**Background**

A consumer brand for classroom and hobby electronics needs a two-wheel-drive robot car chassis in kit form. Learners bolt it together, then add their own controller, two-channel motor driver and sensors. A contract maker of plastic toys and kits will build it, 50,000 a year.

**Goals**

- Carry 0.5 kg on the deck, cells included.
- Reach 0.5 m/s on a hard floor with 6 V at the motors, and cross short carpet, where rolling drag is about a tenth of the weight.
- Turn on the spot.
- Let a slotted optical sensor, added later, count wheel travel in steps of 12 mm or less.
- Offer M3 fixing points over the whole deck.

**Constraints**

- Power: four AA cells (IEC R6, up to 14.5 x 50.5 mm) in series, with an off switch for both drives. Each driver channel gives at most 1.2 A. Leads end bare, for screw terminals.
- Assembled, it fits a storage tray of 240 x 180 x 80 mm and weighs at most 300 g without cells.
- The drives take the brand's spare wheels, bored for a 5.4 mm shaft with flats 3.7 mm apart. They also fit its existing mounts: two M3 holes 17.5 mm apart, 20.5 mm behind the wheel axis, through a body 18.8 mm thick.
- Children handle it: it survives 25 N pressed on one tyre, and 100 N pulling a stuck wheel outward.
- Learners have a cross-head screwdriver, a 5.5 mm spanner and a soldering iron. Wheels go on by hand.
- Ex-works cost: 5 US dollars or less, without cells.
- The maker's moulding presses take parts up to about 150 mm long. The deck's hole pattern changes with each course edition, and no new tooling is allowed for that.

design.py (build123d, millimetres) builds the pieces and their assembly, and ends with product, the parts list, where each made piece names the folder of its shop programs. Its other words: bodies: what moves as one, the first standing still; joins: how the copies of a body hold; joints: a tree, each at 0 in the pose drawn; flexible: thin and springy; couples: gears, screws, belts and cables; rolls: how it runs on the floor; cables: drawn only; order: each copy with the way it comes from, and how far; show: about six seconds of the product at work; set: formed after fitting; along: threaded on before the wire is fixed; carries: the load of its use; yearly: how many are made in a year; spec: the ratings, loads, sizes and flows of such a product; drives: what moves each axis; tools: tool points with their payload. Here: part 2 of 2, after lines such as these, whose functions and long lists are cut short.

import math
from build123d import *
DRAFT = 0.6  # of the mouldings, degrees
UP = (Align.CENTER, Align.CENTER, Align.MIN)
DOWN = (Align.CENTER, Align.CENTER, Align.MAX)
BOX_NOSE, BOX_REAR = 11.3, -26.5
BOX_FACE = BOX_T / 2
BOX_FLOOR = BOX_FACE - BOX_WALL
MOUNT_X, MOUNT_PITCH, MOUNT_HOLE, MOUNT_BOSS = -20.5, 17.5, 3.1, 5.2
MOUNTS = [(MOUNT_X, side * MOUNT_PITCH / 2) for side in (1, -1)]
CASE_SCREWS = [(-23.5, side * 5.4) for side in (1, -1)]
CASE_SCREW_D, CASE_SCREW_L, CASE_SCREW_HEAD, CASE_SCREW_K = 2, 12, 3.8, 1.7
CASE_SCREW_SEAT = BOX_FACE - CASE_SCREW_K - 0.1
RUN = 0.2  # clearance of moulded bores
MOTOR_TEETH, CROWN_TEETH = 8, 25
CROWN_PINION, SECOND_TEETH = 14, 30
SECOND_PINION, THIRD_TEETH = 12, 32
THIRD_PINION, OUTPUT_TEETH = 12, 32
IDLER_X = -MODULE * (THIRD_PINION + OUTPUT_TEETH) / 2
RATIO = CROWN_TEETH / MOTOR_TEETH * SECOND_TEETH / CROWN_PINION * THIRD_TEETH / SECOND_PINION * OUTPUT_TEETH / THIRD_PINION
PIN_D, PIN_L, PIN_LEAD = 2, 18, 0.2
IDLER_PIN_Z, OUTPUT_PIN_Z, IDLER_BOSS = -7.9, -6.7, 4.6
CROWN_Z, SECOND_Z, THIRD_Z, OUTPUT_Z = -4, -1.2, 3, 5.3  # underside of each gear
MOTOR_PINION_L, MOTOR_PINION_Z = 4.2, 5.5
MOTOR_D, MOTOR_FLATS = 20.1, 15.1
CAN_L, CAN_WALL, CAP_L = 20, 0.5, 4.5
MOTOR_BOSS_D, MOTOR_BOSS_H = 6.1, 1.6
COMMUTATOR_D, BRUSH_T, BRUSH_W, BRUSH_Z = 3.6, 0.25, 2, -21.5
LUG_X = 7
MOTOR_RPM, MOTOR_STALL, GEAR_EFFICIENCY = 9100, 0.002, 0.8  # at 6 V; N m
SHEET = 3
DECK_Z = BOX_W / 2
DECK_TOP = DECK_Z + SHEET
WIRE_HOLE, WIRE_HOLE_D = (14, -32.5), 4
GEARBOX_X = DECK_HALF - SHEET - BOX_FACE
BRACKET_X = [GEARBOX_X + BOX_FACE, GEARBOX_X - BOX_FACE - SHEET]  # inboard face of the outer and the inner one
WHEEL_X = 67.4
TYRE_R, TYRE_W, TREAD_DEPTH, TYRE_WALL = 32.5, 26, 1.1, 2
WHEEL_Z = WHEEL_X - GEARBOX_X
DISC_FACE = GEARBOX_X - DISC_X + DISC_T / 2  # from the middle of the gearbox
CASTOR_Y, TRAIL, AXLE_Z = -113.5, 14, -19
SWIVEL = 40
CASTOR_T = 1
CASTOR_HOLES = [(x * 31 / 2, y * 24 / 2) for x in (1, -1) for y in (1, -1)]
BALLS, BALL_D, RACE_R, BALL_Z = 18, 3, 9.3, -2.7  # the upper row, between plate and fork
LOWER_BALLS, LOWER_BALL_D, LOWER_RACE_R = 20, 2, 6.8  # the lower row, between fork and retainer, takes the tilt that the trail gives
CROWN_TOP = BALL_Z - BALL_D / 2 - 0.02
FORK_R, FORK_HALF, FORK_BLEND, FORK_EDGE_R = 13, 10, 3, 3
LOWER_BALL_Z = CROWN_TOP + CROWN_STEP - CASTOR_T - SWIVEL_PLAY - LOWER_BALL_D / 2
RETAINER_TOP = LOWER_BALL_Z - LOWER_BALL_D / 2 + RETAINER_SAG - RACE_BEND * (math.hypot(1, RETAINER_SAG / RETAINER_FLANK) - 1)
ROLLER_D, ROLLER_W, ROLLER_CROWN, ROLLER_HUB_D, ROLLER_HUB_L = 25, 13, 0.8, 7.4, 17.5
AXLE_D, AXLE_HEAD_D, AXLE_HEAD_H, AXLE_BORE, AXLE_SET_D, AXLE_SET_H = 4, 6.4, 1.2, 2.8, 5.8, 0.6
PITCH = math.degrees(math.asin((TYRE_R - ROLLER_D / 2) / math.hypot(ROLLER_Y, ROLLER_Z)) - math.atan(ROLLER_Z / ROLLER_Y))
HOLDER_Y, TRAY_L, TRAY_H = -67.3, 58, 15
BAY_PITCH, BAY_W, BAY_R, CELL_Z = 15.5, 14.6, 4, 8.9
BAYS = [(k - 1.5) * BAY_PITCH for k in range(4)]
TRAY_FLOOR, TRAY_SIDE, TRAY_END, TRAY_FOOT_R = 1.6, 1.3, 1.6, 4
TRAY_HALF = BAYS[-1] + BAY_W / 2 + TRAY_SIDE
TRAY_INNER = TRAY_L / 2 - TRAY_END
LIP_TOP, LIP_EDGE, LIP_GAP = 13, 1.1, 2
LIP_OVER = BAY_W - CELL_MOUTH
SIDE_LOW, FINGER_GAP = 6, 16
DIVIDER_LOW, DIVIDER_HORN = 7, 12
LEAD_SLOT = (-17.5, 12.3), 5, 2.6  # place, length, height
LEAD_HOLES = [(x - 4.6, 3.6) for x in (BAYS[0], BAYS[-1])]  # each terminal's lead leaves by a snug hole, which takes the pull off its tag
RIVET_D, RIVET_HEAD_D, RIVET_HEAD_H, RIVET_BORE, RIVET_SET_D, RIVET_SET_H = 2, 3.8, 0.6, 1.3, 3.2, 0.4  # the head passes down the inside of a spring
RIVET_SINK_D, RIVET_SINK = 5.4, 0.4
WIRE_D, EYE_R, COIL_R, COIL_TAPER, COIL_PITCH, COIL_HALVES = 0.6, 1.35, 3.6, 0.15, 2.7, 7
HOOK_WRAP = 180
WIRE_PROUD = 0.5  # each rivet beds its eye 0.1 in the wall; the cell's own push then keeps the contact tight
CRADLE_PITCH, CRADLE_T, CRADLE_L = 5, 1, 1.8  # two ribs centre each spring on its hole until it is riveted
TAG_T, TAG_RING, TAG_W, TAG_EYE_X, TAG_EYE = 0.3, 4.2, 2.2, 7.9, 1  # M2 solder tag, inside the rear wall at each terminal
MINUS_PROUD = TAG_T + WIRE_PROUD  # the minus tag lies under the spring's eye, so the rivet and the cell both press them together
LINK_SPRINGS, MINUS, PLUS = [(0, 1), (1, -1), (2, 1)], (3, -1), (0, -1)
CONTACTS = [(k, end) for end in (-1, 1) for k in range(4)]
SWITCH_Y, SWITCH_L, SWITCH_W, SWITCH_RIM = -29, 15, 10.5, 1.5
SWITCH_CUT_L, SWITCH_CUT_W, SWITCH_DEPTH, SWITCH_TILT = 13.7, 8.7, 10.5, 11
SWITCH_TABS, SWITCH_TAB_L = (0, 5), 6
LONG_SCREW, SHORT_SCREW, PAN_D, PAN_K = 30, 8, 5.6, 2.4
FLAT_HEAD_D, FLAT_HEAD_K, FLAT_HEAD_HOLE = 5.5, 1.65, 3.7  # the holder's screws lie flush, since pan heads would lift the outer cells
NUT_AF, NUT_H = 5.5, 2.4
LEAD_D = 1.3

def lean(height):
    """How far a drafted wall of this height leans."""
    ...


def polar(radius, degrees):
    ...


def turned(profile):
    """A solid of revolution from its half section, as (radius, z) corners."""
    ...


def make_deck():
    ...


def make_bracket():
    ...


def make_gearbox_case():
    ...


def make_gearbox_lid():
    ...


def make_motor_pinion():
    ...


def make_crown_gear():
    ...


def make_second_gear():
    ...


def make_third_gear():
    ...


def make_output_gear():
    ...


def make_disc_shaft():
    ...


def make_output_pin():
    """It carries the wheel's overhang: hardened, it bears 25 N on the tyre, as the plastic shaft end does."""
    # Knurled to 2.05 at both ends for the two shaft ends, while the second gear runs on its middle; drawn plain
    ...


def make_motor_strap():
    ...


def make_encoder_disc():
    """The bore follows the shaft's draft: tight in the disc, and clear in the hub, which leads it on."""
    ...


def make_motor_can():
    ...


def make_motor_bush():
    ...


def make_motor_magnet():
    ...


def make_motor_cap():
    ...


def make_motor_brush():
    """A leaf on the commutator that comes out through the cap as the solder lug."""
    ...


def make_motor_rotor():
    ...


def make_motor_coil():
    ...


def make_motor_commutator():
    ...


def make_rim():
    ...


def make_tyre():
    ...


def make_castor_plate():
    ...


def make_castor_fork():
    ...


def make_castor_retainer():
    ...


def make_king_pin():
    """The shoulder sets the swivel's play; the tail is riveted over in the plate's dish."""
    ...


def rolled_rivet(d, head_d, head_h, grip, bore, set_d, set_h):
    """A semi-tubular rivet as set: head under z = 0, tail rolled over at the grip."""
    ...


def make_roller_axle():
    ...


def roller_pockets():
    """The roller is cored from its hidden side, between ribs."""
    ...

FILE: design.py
def make_roller():
    r, half, hub, bore = ROLLER_D / 2, ROLLER_W / 2, ROLLER_HUB_L / 2, (AXLE_D + RUN) / 2
    with BuildPart() as roller:
        with BuildSketch(Plane.XZ) as section:
            with BuildLine():
                ThreePointArc((r - ROLLER_CROWN, -half), (r, 0), (r - ROLLER_CROWN, half))
                for s in (1, -1):
                    Polyline((r - ROLLER_CROWN, s * half), (ROLLER_HUB_D / 2 + 0.2, s * half), (ROLLER_HUB_D / 2, s * hub), (bore + lean(hub), s * hub), (bore, 0))
            make_face()
            fillet([v for v in section.vertices() if v.X > r - 1], 1)
        revolve(axis=Axis.Z)
        add(roller_pockets(), mode=Mode.SUBTRACT)
    return roller.part


# ---------------------------------------------------------------- battery holder

def bay():
    """The drafted room of one cell."""
    with BuildPart() as room:
        with BuildSketch(Plane.XY.offset(TRAY_FLOOR)):
            Rectangle(BAY_W - 2 * lean(CELL_Z - TRAY_FLOOR), 2 * TRAY_INNER - 2 * lean(CELL_Z - TRAY_FLOOR))
        extrude(amount=TRAY_H, taper=-DRAFT)
        fillet(room.edges().filter_by(Axis.Y).group_by(Axis.Z)[0], BAY_R)
    return room.part


def notch(y0, y1, floor, flare):
    """Outline of a cut down from the tray's top."""
    Polygon((y0, floor), (y1, floor), (y1 + flare, TRAY_H + 1), (y0 - flare, TRAY_H + 1), align=None)


def lip_curl(bay_x):
    """The face of a lip, from the outboard wall of a bay in over its cell."""
    s = math.copysign(1, bay_x)
    wall = bay_x + s * BAY_W / 2
    return TangentArc((wall, CELL_Z), (wall - s * LIP_OVER, LIP_TOP), tangent=(0, 1))


def lip_windows():
    """The room under each lip, open through the floor for the steel that forms it."""
    with BuildPart() as windows:
        for x, start in zip(BAYS, (FINGER_GAP / 2, TRAY_INNER - DIVIDER_HORN, TRAY_INNER - DIVIDER_HORN, FINGER_GAP / 2)):
            s, length = math.copysign(1, x), TRAY_INNER - LIP_GAP - start
            with BuildPart() as pair:
                with BuildSketch(Plane.XZ):
                    with BuildLine():
                        curl = lip_curl(x)
                        Polyline(curl @ 1, ((curl @ 1).X - s * lean(LIP_TOP), 0), ((curl @ 0).X + s * lean(CELL_Z), 0), curl @ 0)
                    make_face()
                extrude(amount=TRAY_INNER, both=True)
                with BuildSketch():
                    with Locations((x, 0)), GridLocations(0, 2 * start + length, 1, 2):
                        Rectangle(2 * BAY_W, length)
                extrude(amount=TRAY_H, taper=DRAFT, mode=Mode.INTERSECT)
    return windows.part


def cradle():
    """Two ribs that stand on the floor against an end wall at y = 0, cut to the spring's largest coil."""
    with BuildPart() as ribs:
        with BuildSketch(Plane.XY.offset(TRAY_FLOOR)):
            with Locations((0, 0.5)), GridLocations(CRADLE_PITCH, 0, 2, 1):
                Rectangle(CRADLE_T, CRADLE_L + 0.5, align=(Align.CENTER, Align.MAX))
        extrude(amount=CELL_Z - TRAY_FLOOR, taper=DRAFT)
        with Locations((0, 0, CELL_Z)):
            Cylinder(COIL_R + (WIRE_D + RUN) / 2, TRAY_L, rotation=(90, 0, 0), mode=Mode.SUBTRACT)
    return ribs.part


def lead_openings():
    """On the outside of the rear wall."""
    with BuildSketch(Plane.XZ.offset(TRAY_L / 2)) as openings:
        with Locations(LEAD_SLOT[0]):
            SlotOverall(*LEAD_SLOT[1:])
        with Locations(*LEAD_HOLES):
            Circle((LEAD_D + 0.1) / 2)
    return openings.sketch


def make_battery_tray():
    inner, shoulder = TRAY_INNER, TRAY_H - CELL_Z
    with BuildPart() as tray:
        with BuildSketch(Plane.XZ) as end:
            with BuildLine():
                for s in (1, -1):
                    Polyline((0, 0), (s * (TRAY_HALF - lean(CELL_Z)), 0), (s * TRAY_HALF, CELL_Z))
                    RadiusArc((s * TRAY_HALF, CELL_Z), (s * (TRAY_HALF - shoulder), TRAY_H), -s * shoulder)
                Line((shoulder - TRAY_HALF, TRAY_H), (TRAY_HALF - shoulder, TRAY_H))
            make_face()
            fillet([v for v in end.vertices() if v.Y < 1 < abs(v.X)], TRAY_FOOT_R)
        extrude(amount=TRAY_L / 2, both=True)
        with Locations(*[(x, 0) for x in BAYS]):
            add(bay(), mode=Mode.SUBTRACT)
        for x in BAYS[1:3]:  # the inner cells' lips stand on the outer dividers
            with BuildSketch(Plane.XZ):
                with BuildLine():
                    curl, divider = lip_curl(x), x + math.copysign(BAY_PITCH / 2, x)
                    Polyline(curl @ 1, (divider, LIP_TOP), (divider, CELL_Z), curl @ 0)
                make_face()
            extrude(amount=inner - LIP_GAP / 2, both=True)
        with BuildSketch(Plane.YZ):  # dividers: low in the middle, and clear of the end walls for the link wires
            notch(DIVIDER_HORN - inner, inner - DIVIDER_HORN, DIVIDER_LOW, 4)
            notch(0.1 - inner, inner - 0.1, LIP_TOP, 0.2)
            for y in (-inner, inner - LIP_GAP):
                notch(y, y + LIP_GAP, DIVIDER_LOW, lean(TRAY_H + 1 - DIVIDER_LOW))
        extrude(amount=BAYS[-1], both=True, mode=Mode.SUBTRACT)
        for s in (1, -1):  # side walls: cut down to the cells' middle, and two curved lips set on each
            with BuildSketch(Plane.YZ.offset(s * BAYS[-1])):
                notch(-inner, inner, CELL_Z, lean(TRAY_H + 1 - CELL_Z))
            extrude(amount=s * BAY_W, mode=Mode.SUBTRACT)
            with BuildSketch(Plane.XZ):
                with BuildLine():
                    curl = lip_curl(s * BAYS[-1])
                    back = TangentArc((s * TRAY_HALF, CELL_Z), curl @ 1 + Vector(s * LIP_EDGE, 0), tangent=(0, 1))
                    Line(curl @ 1, back @ 1)
                    Line(curl @ 0, back @ 0)
                make_face()
            extrude(amount=inner - LIP_GAP / 2, both=True)
            with BuildSketch(Plane.YZ.offset(s * BAYS[-1])):  # finger notch, and slits that let the lips spring
                notch(-FINGER_GAP / 2, FINGER_GAP / 2, SIDE_LOW, 1.5)
                for y in (-inner, inner - LIP_GAP):
                    notch(y, y + LIP_GAP, SIDE_LOW, 0.2)
            extrude(amount=s * BAY_W, mode=Mode.SUBTRACT)
        add(lip_windows(), mode=Mode.SUBTRACT)
        with BuildSketch(Plane.XZ.offset(inner - WIRE_PROUD + TAG_T)):  # pad under the plus terminal's tag, which is thinner than a wire
            with Locations((BAYS[PLUS[0]], TRAY_FLOOR - 0.1)):
                Trapezoid(TAG_RING + 1.4, CELL_Z + TAG_RING / 2 - TRAY_FLOOR + 0.4, 88, align=(Align.CENTER, Align.MIN))
        extrude(amount=WIRE_PROUD)
        for k, way in [*LINK_SPRINGS, MINUS]:
            with Locations(Location((BAYS[k], way * inner, 0), (0, 0, 90 - 90 * way))):
                add(cradle())
        for s in (1, -1):
            with Locations(Plane.XZ.offset(s * TRAY_L / 2)), Locations(*[(x, CELL_Z) for x in BAYS]):
                Cylinder(RIVET_SINK_D / 2, 2 * RIVET_SINK, mode=Mode.SUBTRACT)
                Cylinder((RIVET_D + RUN) / 2, 2 * (TRAY_END + WIRE_D), mode=Mode.SUBTRACT)
        with Locations(Plane.XZ.offset(TRAY_L / 2)), Locations((BAYS[MINUS[0]], CELL_Z)):  # this rivet takes both a tag and a wire
            Cylinder(RIVET_SINK_D / 2, 2 * (RIVET_SINK + TAG_T), mode=Mode.SUBTRACT)
        extrude(lead_openings(), TRAY_END + 0.1, dir=(0, 1, 0), mode=Mode.SUBTRACT)
        with Locations(*[(x, 0, TRAY_FLOOR) for x in (BAYS[0], BAYS[-1])]):
            Hole(FLAT_HEAD_HOLE / 2)
            add(flat_head(RUN), mode=Mode.SUBTRACT)
    return tray.part


CONTACT = RIVET_D, RIVET_HEAD_D, RIVET_HEAD_H, WIRE_PROUD + TRAY_END - RIVET_SINK, RIVET_BORE, RIVET_SET_D, RIVET_SET_H


def make_contact_rivet():
    return rolled_rivet(*CONTACT)


# Half turns of a spring as (radius, pitch): out from under the rivet's head, the tapering coil, and a flat end for the cell.
# It stands free in the empty holder; a cell squeezes it from 10 to 3 mm, with about 10 N.
COILS = [((EYE_R + COIL_R) / 2, 0)] + [(COIL_R - k * COIL_TAPER, COIL_PITCH) for k in range(COIL_HALVES)] + [(COIL_R - COIL_HALVES * COIL_TAPER, 0)]


def contact_spring(tail):
    """The wire lies on z = 0 and starts with an eye: round the next cell's rivet, or without a tail round its own."""
    points = [Vector(-tail, 0) + Vector(polar(EYE_R, 270 - HOOK_WRAP * (1 - k / 8))) for k in range(9)]
    steps = math.ceil(tail / 0.8)
    points += [points[-1] + Vector(tail * (k + 1) / steps, 0) for k in range(steps)]
    for n, (radius, pitch) in enumerate(COILS):
        start = 270 + 180 * n
        centre = points[-1] - Vector(polar(radius, start))
        points += [centre + Vector(*polar(radius, start + 22.5 * k), pitch * k / 16) for k in range(1, 9)]
    with BuildPart() as spring:
        centre_line = Edge.make_spline(points)
        with BuildSketch(Plane(centre_line @ 0, z_dir=centre_line % 0)):
            Circle(WIRE_D / 2)
        sweep(path=Wire([centre_line.trim(k / len(COILS), (k + 1) / len(COILS)) for k in range(len(COILS))]))
    return spring.part


def make_link_spring():
    return contact_spring(BAY_PITCH)


def make_end_spring():
    return contact_spring(0)


# ---------------------------------------------------------------- bought switch and fasteners

def make_switch_housing():
    with BuildPart() as housing:
        Box(SWITCH_L, SWITCH_W, SWITCH_RIM, align=UP)
        fillet(housing.edges().filter_by(Axis.Z), 1)
        chamfer(housing.edges().group_by(Axis.Z)[-1], 0.4)
        Box(SWITCH_CUT_L - 0.3, SWITCH_CUT_W - 0.3, SWITCH_DEPTH, align=DOWN)
        with BuildSketch(Plane.XZ):  # snap wedges
            end = SWITCH_CUT_L / 2 - 0.2
            Polygon((end, 0.1 - SHEET), (end, -0.8 * SWITCH_DEPTH), (end + 0.7, -SHEET - 0.3), align=None)
            mirror(about=Plane.YZ)
        extrude(amount=2, both=True)
        with Locations((0, 0, -4)):  # well and pivots of the rocker
            Box(11.2, 6.8, SWITCH_L, align=UP, mode=Mode.SUBTRACT)
        with Locations((0, 0, SWITCH_RIM / 2)):
            Cylinder(0.65, 7.7, rotation=(90, 0, 0), mode=Mode.SUBTRACT)
        with Locations(*[(x, 0, -SWITCH_DEPTH) for x in SWITCH_TABS]):
            Box(0.8, 2.8, SWITCH_TAB_L, align=DOWN)
    return housing.part


def make_switch_rocker():
    r, top = 5.45, 1.05
    rise = r * math.tan(math.radians(SWITCH_TILT))
    with BuildPart() as rocker:
        with BuildSketch(Plane.XZ):
            Circle(r)
            Polygon((0, top), (-r, top + rise), (-r, -2), (r, -2), (r, top + rise), align=None, mode=Mode.INTERSECT)
        extrude(amount=3.25, both=True)
        Cylinder(0.6, 7.6, rotation=(90, 0, 0))
    return rocker.part


def cross_recess(top, width):
    with BuildPart() as recess:
        for turn in (0, 90):
            with BuildSketch(Plane.XZ.rotated((0, 0, turn))):
                Polygon((-width / 2, top), (-width / 8, top - width / 2), (width / 8, top - width / 2), (width / 2, top), align=None)
            extrude(amount=width / 9, both=True)
    return recess.part


def pan_screw(d, length, head_d, head_h, point):
    with BuildPart() as screw:
        Cylinder(head_d / 2, head_h, align=UP)
        fillet(screw.edges().group_by(Axis.Z)[-1], head_h / 2)
        Cylinder(d / 2, length, align=DOWN)
        chamfer(screw.edges().group_by(Axis.Z)[0], point)
        add(cross_recess(head_h, 0.55 * head_d), mode=Mode.SUBTRACT)
    return screw.part


def make_motor_screw():
    return pan_screw(3, LONG_SCREW, PAN_D, PAN_K, 0.35)


def make_deck_screw():
    return pan_screw(3, SHORT_SCREW, PAN_D, PAN_K, 0.35)


def flat_head(play=0.0):
    """An ISO 7046 countersunk head under z = 0, or with play its seat."""
    rim = (FLAT_HEAD_D + play) / 2
    return turned([(0, 0), (0, -FLAT_HEAD_K), (1.5, -FLAT_HEAD_K), (rim, rim - 1.5 - FLAT_HEAD_K), (rim, 0)])


def make_holder_screw():
    with BuildPart() as screw:
        Cylinder(1.5, SHORT_SCREW, align=DOWN)
        chamfer(screw.edges().group_by(Axis.Z)[0], 0.35)
        add(flat_head())
        add(cross_recess(0, 0.55 * FLAT_HEAD_D), mode=Mode.SUBTRACT)
    return screw.part


def make_case_screw():
    return pan_screw(CASE_SCREW_D, CASE_SCREW_L, CASE_SCREW_HEAD, CASE_SCREW_K, 0.7)


def make_nut():
    with BuildPart() as nut:
        with BuildSketch():
            RegularPolygon(NUT_AF / 2, 6, major_radius=False)
            Circle(1.5, mode=Mode.SUBTRACT)
        extrude(amount=NUT_H)
        add(turned([(0, 0), (NUT_AF / 2, 0), (NUT_AF / 2 + 1, 0.6), (NUT_AF / 2 + 1, NUT_H - 0.6), (NUT_AF / 2, NUT_H), (0, NUT_H)]), mode=Mode.INTERSECT)
    return nut.part


def make_solder_tag():
    with BuildPart() as tag:
        with BuildSketch():
            Circle(TAG_RING / 2)
            SlotCenterPoint((TAG_EYE_X / 2, 0), (TAG_EYE_X, 0), TAG_W)
            Circle((RIVET_D + RUN) / 2, mode=Mode.SUBTRACT)
            with Locations((TAG_EYE_X, 0)):
                Circle(TAG_EYE / 2, mode=Mode.SUBTRACT)
        extrude(amount=TAG_T)
    return tag.part


def make_idler_pin():
    with BuildPart() as pin:
        Cylinder(PIN_D / 2, PIN_L, align=UP)
        chamfer(pin.edges().filter_by(GeomType.CIRCLE), PIN_LEAD)
    return pin.part


def make_ball():
    with BuildPart() as ball:
        Sphere(BALL_D / 2)
    return ball.part


def make_lower_ball():
    with BuildPart() as ball:
        Sphere(LOWER_BALL_D / 2)
    return ball.part


# ---------------------------------------------------------------- places; copy 1 is on the right, copy 2 on the left

CHASSIS = Location((0, 0, TYRE_R), (PITCH, 0, 0))
SIDES = 1, -1
DRIVES = [CHASSIS * Location(Plane((s * GEARBOX_X, 0, 0), x_dir=(0, 1, 0), z_dir=(s, 0, 0))) for s in SIDES]
MOTORS = [drive * Location(Plane((BOX_REAR, 0, 0), x_dir=(0, 1, 0), z_dir=(1, 0, 0))) for drive in DRIVES]
CASTOR = CHASSIS * Pos(0, CASTOR_Y, DECK_Z)
FORK = CASTOR * Rot(0, 0, SWIVEL)
HOLDER = CHASSIS * Pos(0, HOLDER_Y, DECK_TOP)
SWITCH = CHASSIS * Location((0, SWITCH_Y, DECK_TOP), (0, 0, 90))
FLIP = Rot(180, 0, 0)


def contact_place(k, end):
    """On the inside of an end wall (1 front, -1 rear), in line with cell k; z points at the cell, a spring's tail to the right."""
    return HOLDER * Location(Plane((BAYS[k], end * TRAY_INNER, CELL_Z), x_dir=(-1, 0, 0), z_dir=(0, -end, 0)))


if __name__ == "__main__":
    bracket, nut, ball, lower_ball, rivet, tag = make_bracket(), make_nut(), make_ball(), make_lower_ball(), make_contact_rivet(), make_solder_tag()
    case, lid, strap, case_screw = make_gearbox_case(), make_gearbox_lid(), make_motor_strap(), make_case_screw()
    pinion, crown, second, third, output = make_motor_pinion(), make_crown_gear(), make_second_gear(), make_third_gear(), make_output_gear()
    disc_shaft, disc, rim, tyre, link_spring = make_disc_shaft(), make_encoder_disc(), make_rim(), make_tyre(), make_link_spring()
    assembly = Compound(children=[
        CHASSIS * Pos(0, 0, DECK_Z) * make_deck(),  # Deck-1
        *[drive * Pos(MOUNT_X, 0, x - GEARBOX_X + SHEET * (s < 0)) * Rot(180 * (s < 0), 0, 0) * bracket for s, drive in zip(SIDES, DRIVES) for x in BRACKET_X],  # Bracket
        *[drive * case for drive in DRIVES],  # Gearbox case
        *[drive * lid for drive in DRIVES],  # Gearbox lid
        *[drive * Pos(x, y, CASE_SCREW_SEAT) * case_screw for drive in DRIVES for x, y in CASE_SCREWS],  # Case screw
        *[drive * Pos(IDLER_X, 0, IDLER_PIN_Z) * make_idler_pin() for drive in DRIVES],  # Idler pin
        *[drive * Pos(0, 0, OUTPUT_PIN_Z) * make_output_pin() for drive in DRIVES],  # Output pin
        *[motor * Pos(0, 0, MOTOR_PINION_Z) * pinion for motor in MOTORS],  # Motor pinion
        *[drive * Pos(IDLER_X, 0, CROWN_Z) * crown for drive in DRIVES],  # Crown gear
        *[drive * Pos(0, 0, SECOND_Z) * second for drive in DRIVES],  # Second gear
        *[drive * Pos(IDLER_X, 0, THIRD_Z) * third for drive in DRIVES],  # Third gear
        *[drive * output for drive in DRIVES],  # Output gear
        *[drive * FLIP * disc_shaft for drive in DRIVES],  # Disc shaft
        *[drive * strap for drive in DRIVES],  # Motor strap
        *[motor * make_motor_can() for motor in MOTORS],  # Motor can
        *[motor * make_motor_cap() for motor in MOTORS],  # Motor end cap
        *[motor * Pos(0, 0, MOTOR_BOSS_H - CAN_WALL) * make_motor_bush() for motor in MOTORS],  # Motor bush
        *[motor * Rot(0, 0, turn) * make_motor_magnet() for motor in MOTORS for turn in (0, 180)],  # Motor magnet
        *[motor * Pos(0, 0, BRUSH_Z) * Rot(0, turn, 0) * make_motor_brush() for motor in MOTORS for turn in (0, 180)],  # Motor brush
        *[motor * make_motor_rotor() for motor in MOTORS],  # Motor rotor
        *[motor * Rot(0, 0, turn) * make_motor_coil() for motor in MOTORS for turn in (0, 120, 240)],  # Motor coil
        *[motor * make_motor_commutator() for motor in MOTORS],  # Motor commutator
        *[drive * Pos(x, y, BOX_FACE + SHEET) * make_motor_screw() for drive in DRIVES for x, y in MOUNTS],  # Motor screw
        *[drive * Pos(x, y, -BOX_FACE - SHEET) * Rot(180, 0, 30) * nut for drive in DRIVES for x, y in MOUNTS],  # Nut
        *[drive * Pos(0, 0, -DISC_FACE) * disc for drive in DRIVES],  # Encoder disc
        *[drive * Pos(0, 0, WHEEL_Z) * Rot(0, 0, 180 * (s < 0)) * rim for s, drive in zip(SIDES, DRIVES)],  # Rim
        *[CHASSIS * Location(Plane((s * WHEEL_X, 0, 0), x_dir=(0, 0, 1), z_dir=(-1, 0, 0))) * Rot(0, 0, 180 + PITCH) * tyre for s in SIDES],  # Tyre
        CASTOR * make_castor_plate(),  # Castor plate-1
        FORK * make_castor_fork(),  # Castor fork-1
        CASTOR * make_castor_retainer(),  # Castor retainer-1
        CASTOR * Pos(0, 0, RETAINER_TOP - CASTOR_T) * make_king_pin(),  # King pin-1
        *[CASTOR * Pos(*polar(RACE_R, 360 * k / BALLS), BALL_Z) * ball for k in range(BALLS)],  # Ball
        *[CASTOR * Pos(*polar(LOWER_RACE_R, 360 * k / LOWER_BALLS), LOWER_BALL_Z) * lower_ball for k in range(LOWER_BALLS)],  # Lower ball
        FORK * Pos(0, TRAIL, AXLE_Z) * Rot(0, 90, 0) * make_roller(),  # Roller-1
        FORK * Pos(-FORK_HALF, TRAIL, AXLE_Z) * Rot(0, 90, 0) * make_roller_axle(),  # Roller axle-1
        *[CASTOR * Pos(x, y, SHEET) * make_deck_screw() for x, y in CASTOR_HOLES],  # Deck screw
        *[CASTOR * Pos(x, y, -CASTOR_T) * FLIP * nut for x, y in CASTOR_HOLES],  # Nut
        HOLDER * make_battery_tray(),  # Battery tray-1
        *[contact_place(*at) * Pos(0, 0, WIRE_PROUD - WIRE_D / 2) * link_spring for at in LINK_SPRINGS],  # Link spring
        contact_place(*MINUS) * Pos(0, 0, MINUS_PROUD - WIRE_D / 2) * make_end_spring(),  # End spring-1
        contact_place(*PLUS) * Pos(0, 0, WIRE_PROUD - TAG_T) * Rot(0, 0, 180) * tag,  # Solder tag-1
        contact_place(*MINUS) * tag,  # Solder tag-2
        *[contact_place(*at) * Pos(0, 0, MINUS_PROUD if at == MINUS else WIRE_PROUD) * FLIP * rivet for at in CONTACTS],  # Contact rivet
        *[HOLDER * Pos(x, 0, TRAY_FLOOR) * make_holder_screw() for x in (BAYS[-1], BAYS[0])],  # Holder screw
        *[HOLDER * Pos(x, 0, -SHEET) * FLIP * nut for x in (BAYS[-1], BAYS[0])],  # Nut
        SWITCH * make_switch_housing(),  # Switch housing-1
        SWITCH * Pos(0, 0, SWITCH_RIM / 2) * Rot(0, -SWITCH_TILT, 0) * make_switch_rocker(),  # Switch rocker-1
    ])


def at(place, *point):
    return list((place * Pos(*point)).position)


def way(place, *direction):
    return list(((place * Pos(*direction)).position - place.position).normalized())


def copies(name, count, start=0):
    return [f"{name}-{start + k + 1}" for k in range(count)]


def put(names, place, direction, travel):
    return {"put": names, "from": way(place, *direction), "travel": travel}


def moulded(folder, material, finish):
    return {"folder": folder, "material": material, "finish": finish}


def motor_part(material, finish, grams):
    return {"bought": f"small brushed DC motor 130, 6 V 1 A, {MOTOR_RPM} rpm, knurled shaft end", "material": material, "finish": finish, "grams": grams}


def wire(colour, *points):
    """A lead through points and directions on the chassis."""
    return {"d": LEAD_D, "finish": f"{colour} pvc", "through": [["chassis", at(CHASSIS, *point), way(CHASSIS, *direction)] for point, direction in points]}


bodies, joints, couples, joins, drives, drive_steps = {"chassis": ["Deck-1"]}, [], [], [], [], []
for k, (side, drive, motor) in enumerate(zip(("right", "left"), DRIVES, MOTORS)):
    def one(*names):
        return [f"{name}-{k + 1}" for name in names]

    wheel, rotor_parts = f"{side} wheel", one("Motor rotor", "Motor commutator") + copies("Motor coil", 3, 3 * k)
    stator_parts = one("Motor can", "Motor end cap", "Motor bush") + copies("Motor magnet", 2, 2 * k) + copies("Motor brush", 2, 2 * k)
    bodies |= {wheel: one("Output gear", "Output pin", "Disc shaft", "Encoder disc", "Rim", "Tyre"), f"{side} third gear": one("Third gear"),
               f"{side} second gear": one("Second gear"), f"{side} crown gear": one("Crown gear"), f"{side} rotor": rotor_parts + one("Motor pinion")}
    for body, x, z in ((wheel, 0, BOX_FLOOR), (f"{side} third gear", IDLER_X, THIRD_Z), (f"{side} second gear", 0, SECOND_Z), (f"{side} crown gear", IDLER_X, CROWN_Z)):
        joints.append({"name": body, "type": "hinge", "on": "chassis", "moves": body, "at": at(drive, x, 0, z + 1), "axis": [-1, 0, 0]})
    joints.append({"name": f"{side} rotor", "type": "hinge", "on": "chassis", "moves": f"{side} rotor", "at": at(motor, 0, 0, 0), "axis": way(motor, 0, 0, 1)})
    couples += [{"follows": f"{side} third gear", "drive": wheel, "ratio": -OUTPUT_TEETH / THIRD_PINION, "between": one("Third gear", "Output gear")},
                {"follows": f"{side} second gear", "drive": f"{side} third gear", "ratio": -THIRD_TEETH / SECOND_PINION, "between": one("Second gear", "Third gear")},
                {"follows": f"{side} crown gear", "drive": f"{side} second gear", "ratio": -SECOND_TEETH / CROWN_PINION, "between": one("Crown gear", "Second gear")},
                {"follows": f"{side} rotor", "drive": f"{side} crown gear", "ratio": SIDES[k] * CROWN_TEETH / MOTOR_TEETH, "between": one("Motor pinion", "Crown gear")}]
    joins += [one(*pair) + ["press"] for pair in (("Output pin", "Disc shaft"), ("Output pin", "Output gear"), ("Motor pinion", "Motor rotor"),
                                                  ("Encoder disc", "Disc shaft"), ("Rim", "Output gear"), ("Gearbox case", "Gearbox lid"))]
    joins += [one("Motor strap", "Gearbox case") + ["snap"], one("Tyre", "Rim") + ["snap"]]
    stall = MOTOR_STALL * RATIO * GEAR_EFFICIENCY
    drives.append({"joint": wheel, "by": one("Motor can", "Motor rotor"), "rated": round(stall / 4, 3), "peak": round(stall, 3), "speed": round(6 * MOTOR_RPM / RATIO)})
    outboard, inboard, behind = (0, 0, 1), (0, 0, -1), (-1, 0, 0)
    drive_steps += [
        {"group": f"{side} motor", "steps": [{"put": stator_parts + rotor_parts}, put(one("Motor pinion"), motor, (0, 0, 1), 10)]},
        {"group": f"{side} gearmotor", "steps": [
            {"put": one("Gearbox case")},
            *[put(one(name), drive, outboard, 35) for name in ("Idler pin", "Disc shaft", "Output pin", "Crown gear", "Second gear", "Third gear", "Output gear", "Gearbox lid")],
            put(copies("Case screw", 2, 2 * k), drive, outboard, 25), put([f"@{side} motor"], drive, behind, 30), put(one("Motor strap"), drive, behind, 30),
            put(one("Encoder disc"), drive, inboard, 10)]},
        put([f"@{side} gearmotor"], CHASSIS, (0, 0, -1), 30),
        put(copies("Bracket", 2, 2 * k), CHASSIS, (0, 0, 1), 35),
        *[step for n in (2 * k + 1, 2 * k + 2)[::SIDES[k]] for step in (  # the upper one first; each nut is held from below while its screw is driven
            put([f"Nut-{n}"], CHASSIS, (0, 0, -1), 30), put([f"Motor screw-{n}"], drive, outboard, 40))]]

# The laden castor carries about 3 N: 4 N on the upper balls over the roller, and 1 N on the lower balls opposite.
bodies |= {"castor fork": ["Castor fork-1", "Roller axle-1"], "castor roller": ["Roller-1"], "rocker": ["Switch rocker-1"]}
joints += [{"name": "castor swivel", "type": "hinge", "on": "chassis", "moves": "castor fork", "at": at(CASTOR, 0, 0, CROWN_TOP), "axis": way(CASTOR, 0, 0, 1)},
           {"name": "castor roller", "type": "hinge", "on": "castor fork", "moves": "castor roller", "at": at(FORK, 0, TRAIL, AXLE_Z), "axis": way(FORK, -1, 0, 0)},
           {"name": "switch", "type": "hinge", "on": "chassis", "moves": "rocker", "at": at(SWITCH, 0, 0, SWITCH_RIM / 2), "axis": way(SWITCH, 0, 1, 0),
            "range": [0, 2 * SWITCH_TILT], "holds_by": ["Switch rocker-1", "Switch housing-1"]}]
joins += [["King pin-1", "Castor plate-1", "stake"], ["Roller axle-1", "Castor fork-1", "stake"], ["Switch housing-1", "Deck-1", "snap"],
          *[[name, "Battery tray-1", "stake"] for name in copies("Contact rivet", len(CONTACTS))]]

# Supply: one 6 V rail from four AA cells in series (the user's), 0.3 A running and 2 A with both motors stalled. All leads are 0.2 mm2, for 3 A.
# The kit has no board, plug, fuse, brake or disc reader: its six leads end tinned, for the screw terminals of the learner's two-channel H-bridge.
#   bridge supply plus   red, from the plus tag through the 3 A switch, which is the stop and cuts both drives
#   bridge supply minus  black, from the minus tag
#   channel A            the right motor's own red and black pair, 1 A stalled
#   channel B            the left motor's own red and black pair, 1 A stalled
# Plus on its red lead drives either wheel forward. The supply pair is parked round the holder, its ends in the lead slot, until the bridge is fitted.
REAR, FRONT = HOLDER_Y - TRAY_L / 2, HOLDER_Y + TRAY_L / 2
TERMINAL_Z, TAB_Z = DECK_TOP + CELL_Z, DECK_TOP - SWITCH_DEPTH - SWITCH_TAB_L + 1
LUG_SIDE, LUG_Y = GEARBOX_X - MOTOR_FLATS / 2 - BRUSH_T, BOX_REAR + BRUSH_Z
SLOT_X, SLOT_Z = LEAD_SLOT[0][0], DECK_TOP + LEAD_SLOT[0][1]
RED_LANE, LOW_LANE, BLACK_LANE = (1.7, 3), (1.7, 0.8), (3.2, 1)  # off the holder's walls, and above the deck
HOLE_LANE = 0.9  # three leads pass each wire hole, this far off its middle
BRIDGE_Y = -8  # where the motors' pairs end, on the deck

def from_tag(k, eye, hole):
    """From the eye of bay k's solder tag, down the inside of the rear wall and out through its hole."""
    (x, z), inside = hole, REAR + TRAY_END
    return [((BAYS[k] + eye, inside + WIRE_PROUD + 0.3, TERMINAL_Z), (x - BAYS[k] - eye, 0.5, -4)),
            ((x + 1.2, inside + 1.2, DECK_TOP + z + 0.6), (-1, -0.3, -0.5)), ((x, inside - 0.2, DECK_TOP + z), (0, -1, 0)), ((x, REAR, DECK_TOP + z), (0, -1, 0))]


def along_holder(side, off, height):
    """From the holder's rear corner along its side and round its front corner."""
    z = DECK_TOP + height
    return [((side * (TRAY_HALF - 1.5), REAR - off, z), (side, 0.3, 0)), ((side * (TRAY_HALF + off), REAR + 2.5, z), (0, 1, 0)),
            ((side * (TRAY_HALF + off), FRONT - 2.5, z), (0, 1, 0)), ((side * (TRAY_HALF - 2.5), FRONT + off, z), (-side, 0, 0))]


def down_hole(side, turn):
    """Down through a wire hole, in the lane at this angle."""
    x, y = polar(HOLE_LANE, turn)
    return [((side * (WIRE_HOLE[0] + x), WIRE_HOLE[1] + y, z), (0, 0, -1)) for z in (DECK_TOP, DECK_Z)]


def to_switch(side, tab):
    """From the holder's front corner through the deck to a tab of the switch."""
    return [((side * (WIRE_HOLE[0] + 5), WIRE_HOLE[1] - 2, DECK_TOP + 4.5), (-side, 0.3, 0)), *down_hole(side, 270),
            ((side * 8, SWITCH_Y + tab - 2, TAB_Z), (-side, 0.3, -0.1)), ((side * 1.4, SWITCH_Y + tab, TAB_Z), (-side, 0, 0))]


def backward(points):
    return [(point, tuple(-v for v in direction)) for point, direction in reversed(points)]


def motor_lead(colour, side, lug, turn):
    """From a motor's upper (1) or lower (-1) lug, up through the deck and forward to the bridge."""
    x, y = polar(HOLE_LANE, turn)
    x, y = side * (WIRE_HOLE[0] + x), WIRE_HOLE[1] + y
    return wire(colour, ((side * LUG_SIDE, LUG_Y, lug * LUG_X), (-side, 0.2, 0)), ((side * (21 + lug), LUG_Y + 6, lug * LUG_X / 2), (-side * 0.6, 1, 0.1)),
                *backward(down_hole(side, turn)), ((x, y + 5, DECK_TOP + 4.5), (0, 1, 0)), ((x, BRIDGE_Y, DECK_TOP + LEAD_D), (0, 1, 0)))


cables = [
    wire("red", *from_tag(PLUS[0], TAG_EYE_X, LEAD_HOLES[0]), *along_holder(-1, *RED_LANE), *to_switch(-1, SWITCH_TABS[0])),
    wire("red", *backward(along_holder(1, *RED_LANE) + to_switch(1, SWITCH_TABS[1])), ((2, REAR - 2.8, TERMINAL_Z - 1.5), (-1, 0, 0.25)),
         ((SLOT_X + 4, REAR - 4.6, SLOT_Z - 1.5), (-1, 0, 0.3)), ((SLOT_X - 1, REAR + 1, SLOT_Z), (0, 1, 0)),
         ((SLOT_X - 1, REAR + 7, SLOT_Z + 7), (0, 0.1, 1)), ((SLOT_X, REAR + 12, SLOT_Z + 23), (0, 0.5, 1))),
    wire("black", *from_tag(MINUS[0], -TAG_EYE_X, LEAD_HOLES[1]), ((BAYS[2], REAR - 1, DECK_TOP + LOW_LANE[1]), (-1, 0, 0)), *along_holder(-1, *LOW_LANE),
         ((0, FRONT + 0.9, DECK_TOP + LOW_LANE[1]), (1, 0, 0)), *backward(along_holder(1, *BLACK_LANE)),
         ((CASTOR_HOLES[0][0], REAR - 3.4, DECK_TOP + PAN_K + 0.8), (-1, 0, 0)), ((0, REAR - 3, DECK_TOP + 2), (-1, 0, 0)),
         ((SLOT_X + 3.5, REAR - 3.4, SLOT_Z - 4), (-0.6, 0, 1)), ((SLOT_X + 1, REAR + 1, SLOT_Z), (0, 1, 0)), ((BAYS[0] + 2, REAR + 20, SLOT_Z + 4), (-0.3, 1, 0)),
         ((BAYS[0] - 2, REAR + 34, SLOT_Z + 1), (-0.2, 1, -0.1)), ((BAYS[0] - 4, REAR + 42, SLOT_Z + 2), (0, 1, 0.4))),
    *[motor_lead(colour, side, lug, turn) for side in SIDES for colour, lug, turn in (("red", 1, 30), ("black", -1, 150))],
]

product = {
    "name": "Two-wheel-drive robot car chassis",
    "yearly": 50000,
    "pieces": {
        "Deck": {"folder": "deck", "material": "acrylic", "finish": "clear"},
        "Bracket": {"folder": "bracket", "material": "acrylic", "finish": "clear"},
        "Gearbox case": moulded("gearbox_case", "ABS", "#f0d23c plastic"),
        "Gearbox lid": moulded("gearbox_lid", "ABS", "#f0d23c plastic"),
        "Motor pinion": moulded("motor_pinion", "acetal (POM)", "white plastic"),
        "Crown gear": moulded("crown_gear", "acetal (POM)", "white plastic"),
        "Second gear": moulded("second_gear", "acetal (POM)", "white plastic"),
        "Third gear": moulded("third_gear", "acetal (POM)", "white plastic"),
        "Output gear": moulded("output_gear", "acetal (POM)", "white plastic"),
        "Disc shaft": moulded("disc_shaft", "acetal (POM)", "white plastic"),
        "Output pin": {"folder": "output_pin", "material": "bolt steel 23MnB4", "finish": "steel"},
        "Motor strap": moulded("motor_strap", "TPU", "clear"),
        "Encoder disc": moulded("encoder_disc", "ABS", "black plastic"),
        "Rim": moulded("rim", "ABS", "#f2b31c plastic"),
        "Tyre": moulded("tyre", "rubber NR", "black rubber"),
        "Castor plate": {"folder": "castor_plate", "material": "steel DC01", "finish": "zinc steel"},
        "Castor fork": {"folder": "castor_fork", "material": "steel DC01", "finish": "zinc steel"},
        "Castor retainer": {"folder": "castor_retainer", "material": "steel DC01", "finish": "zinc steel"},
        "King pin": {"folder": "king_pin", "material": "cold-heading steel C10C", "finish": "zinc steel", "set": True},
        "Roller axle": {"folder": "roller_axle", "material": "cold-heading steel C10C", "finish": "zinc steel", "set": True},
        "Roller": moulded("roller", "PA6", "white plastic"),
        "Battery tray": moulded("battery_tray", "PP", "black plastic"),
        "Link spring": {"folder": "link_spring", "material": "spring steel", "finish": "nickel", "flexible": True},
        "End spring": {"folder": "end_spring", "material": "spring steel", "finish": "nickel", "flexible": True},
        "Contact rivet": {"folder": "contact_rivet", "material": "brass C260", "finish": "brass", "set": True},
        "Motor can": motor_part("steel", "zinc steel", 5.7),
        "Motor end cap": motor_part("nylon", "black plastic", 0.9),
        "Motor bush": motor_part("bronze", "bronze", 0.2),
        "Motor magnet": motor_part("ferrite", "dark grey paint", 2.3),
        "Motor brush": motor_part("phosphor bronze", "brass", 0.07),
        "Motor rotor": motor_part("steel", "steel", 4.8),
        "Motor coil": motor_part("copper", "copper", 0.6),
        "Motor commutator": motor_part("copper", "copper", 0.2),
        **{name: {"bought": "rectangular rocker switch 15 x 10.5 for a 3 mm panel, 1-pole, 3 A", "material": "pa66", "finish": "black plastic", "grams": grams}
           for name, grams in (("Switch housing", 1.4), ("Switch rocker", 0.4))},
        "Idler pin": {"bought": f"ISO2338 {PIN_D}x{PIN_L}"},
        "Ball": {"bought": f"BALL {BALL_D}"},
        "Lower ball": {"bought": f"BALL {LOWER_BALL_D}"},
        "Solder tag": {"bought": "solder tag M2, straight", "material": "brass, tinned", "finish": "tinned", "grams": 0.061},
        "Case screw": {"bought": f"TAPPING {CASE_SCREW_D}x{CASE_SCREW_L}", "finish": "nickel"},
        "Motor screw": {"bought": f"ISO7045 M3x{LONG_SCREW}", "finish": "nickel"},
        "Deck screw": {"bought": f"ISO7045 M3x{SHORT_SCREW}", "finish": "nickel"},
        "Holder screw": {"bought": f"countersunk screw with cross recess, ISO 7046 M3 x {SHORT_SCREW}", "material": "steel", "finish": "nickel", "grams": 0.45,
                         "threads": [{"male": True, "d": 3, "pitch": 0.5, "from": [0, 0, -FLAT_HEAD_K], "to": [0, 0, -SHORT_SCREW]}]},
        "Nut": {"bought": "ISO4032 M3", "finish": "nickel"},
    },
    "bodies": bodies,
    "joins": joins,
    "joints": joints,
    "couples": couples,
    "drives": drives,
    "cables": cables,
    "rolls": {"along": [0, 1, 0], "wheels": [["right wheel", "Tyre-1"], ["left wheel", "Tyre-2"], ["castor roller", "Roller-1"]]},
    "tools": [{"on": "Deck-1", "at": at(CHASSIS, 0, SWITCH_Y, DECK_TOP), "payload_kg": 0.5}],  # an estimate, cells included
    "carries": [{"on": ["Deck-1"], "newtons": 5}],
    "order": [
        {"put": ["Deck-1"]},
        *drive_steps,
        {"group": "castor", "steps": [
            {"put": ["Castor plate-1"]},
            *[put(names, CASTOR, (0, 0, -1), 30) for names in (
                copies("Ball", BALLS)[::2], copies("Ball", BALLS)[1::2], ["Castor fork-1"],
                copies("Lower ball", LOWER_BALLS)[::2], copies("Lower ball", LOWER_BALLS)[1::2], ["Castor retainer-1"], ["King pin-1"], ["Roller-1"])],
            put(["Roller axle-1"], FORK, (-1, 0, 0), 35)]},
        put(["@castor"], CHASSIS, (0, 0, -1), 30),
        *[step for k, (x, y) in enumerate(CASTOR_HOLES) for step in (  # each nut is held under the plate while its screw is driven
            put([f"Nut-{5 + k}"], CASTOR, (x, y, 0), 15), put([f"Deck screw-{1 + k}"], CASTOR, (0, 0, 1), 20))],
        {"group": "holder", "steps": [
            {"put": ["Battery tray-1"]},
            put(copies("Solder tag", 2), HOLDER, (0, 0, 1), 20),  # their leads are soldered on beforehand, away from the plastic
            put(copies("Link spring", 3) + ["End spring-1"], HOLDER, (0, 0, 1), 20),
            *[{"put": copies("Contact rivet", 4, start), "path": [[14 * v for v in way(HOLDER, 0, -end, 0)], [15 * v for v in way(HOLDER, 0, 0, 1)]]} for start, end in ((0, -1), (4, 1))]]},
        put(["@holder"], CHASSIS, (0, 0, 1), 25),
        put(copies("Holder screw", 2), CHASSIS, (0, 0, 1), 30),
        put(copies("Nut", 2, 8), CHASSIS, (0, 0, -1), 25),
        put(["Switch housing-1", "Switch rocker-1"], CHASSIS, (0, 0, 1), 35),
        *[step for n, drive in enumerate(DRIVES, 1) for step in (
            {"group": f"wheel {n}", "steps": [{"put": [f"Rim-{n}"]}, put([f"Tyre-{n}"], drive, (0, 0, 1), 35)]},
            put([f"@wheel {n}"], drive, (0, 0, 1), 35))],
    ],
    "show": [
        {"move": {"switch": 2 * SWITCH_TILT}, "seconds": 0.5},
        {"move": {"roll": -30, "castor swivel": -SWIVEL}, "seconds": 0.6},
        {"move": {"roll": -200}, "seconds": 1.6},
        {"move": {"roll": -140, "castor swivel": 180 - SWIVEL}, "seconds": 1},
        {"move": {"roll": 200}, "seconds": 2.4},
    ],
    "spec": {"grams": 270, "volts": 6, "size": [160, 208, 65]},
}
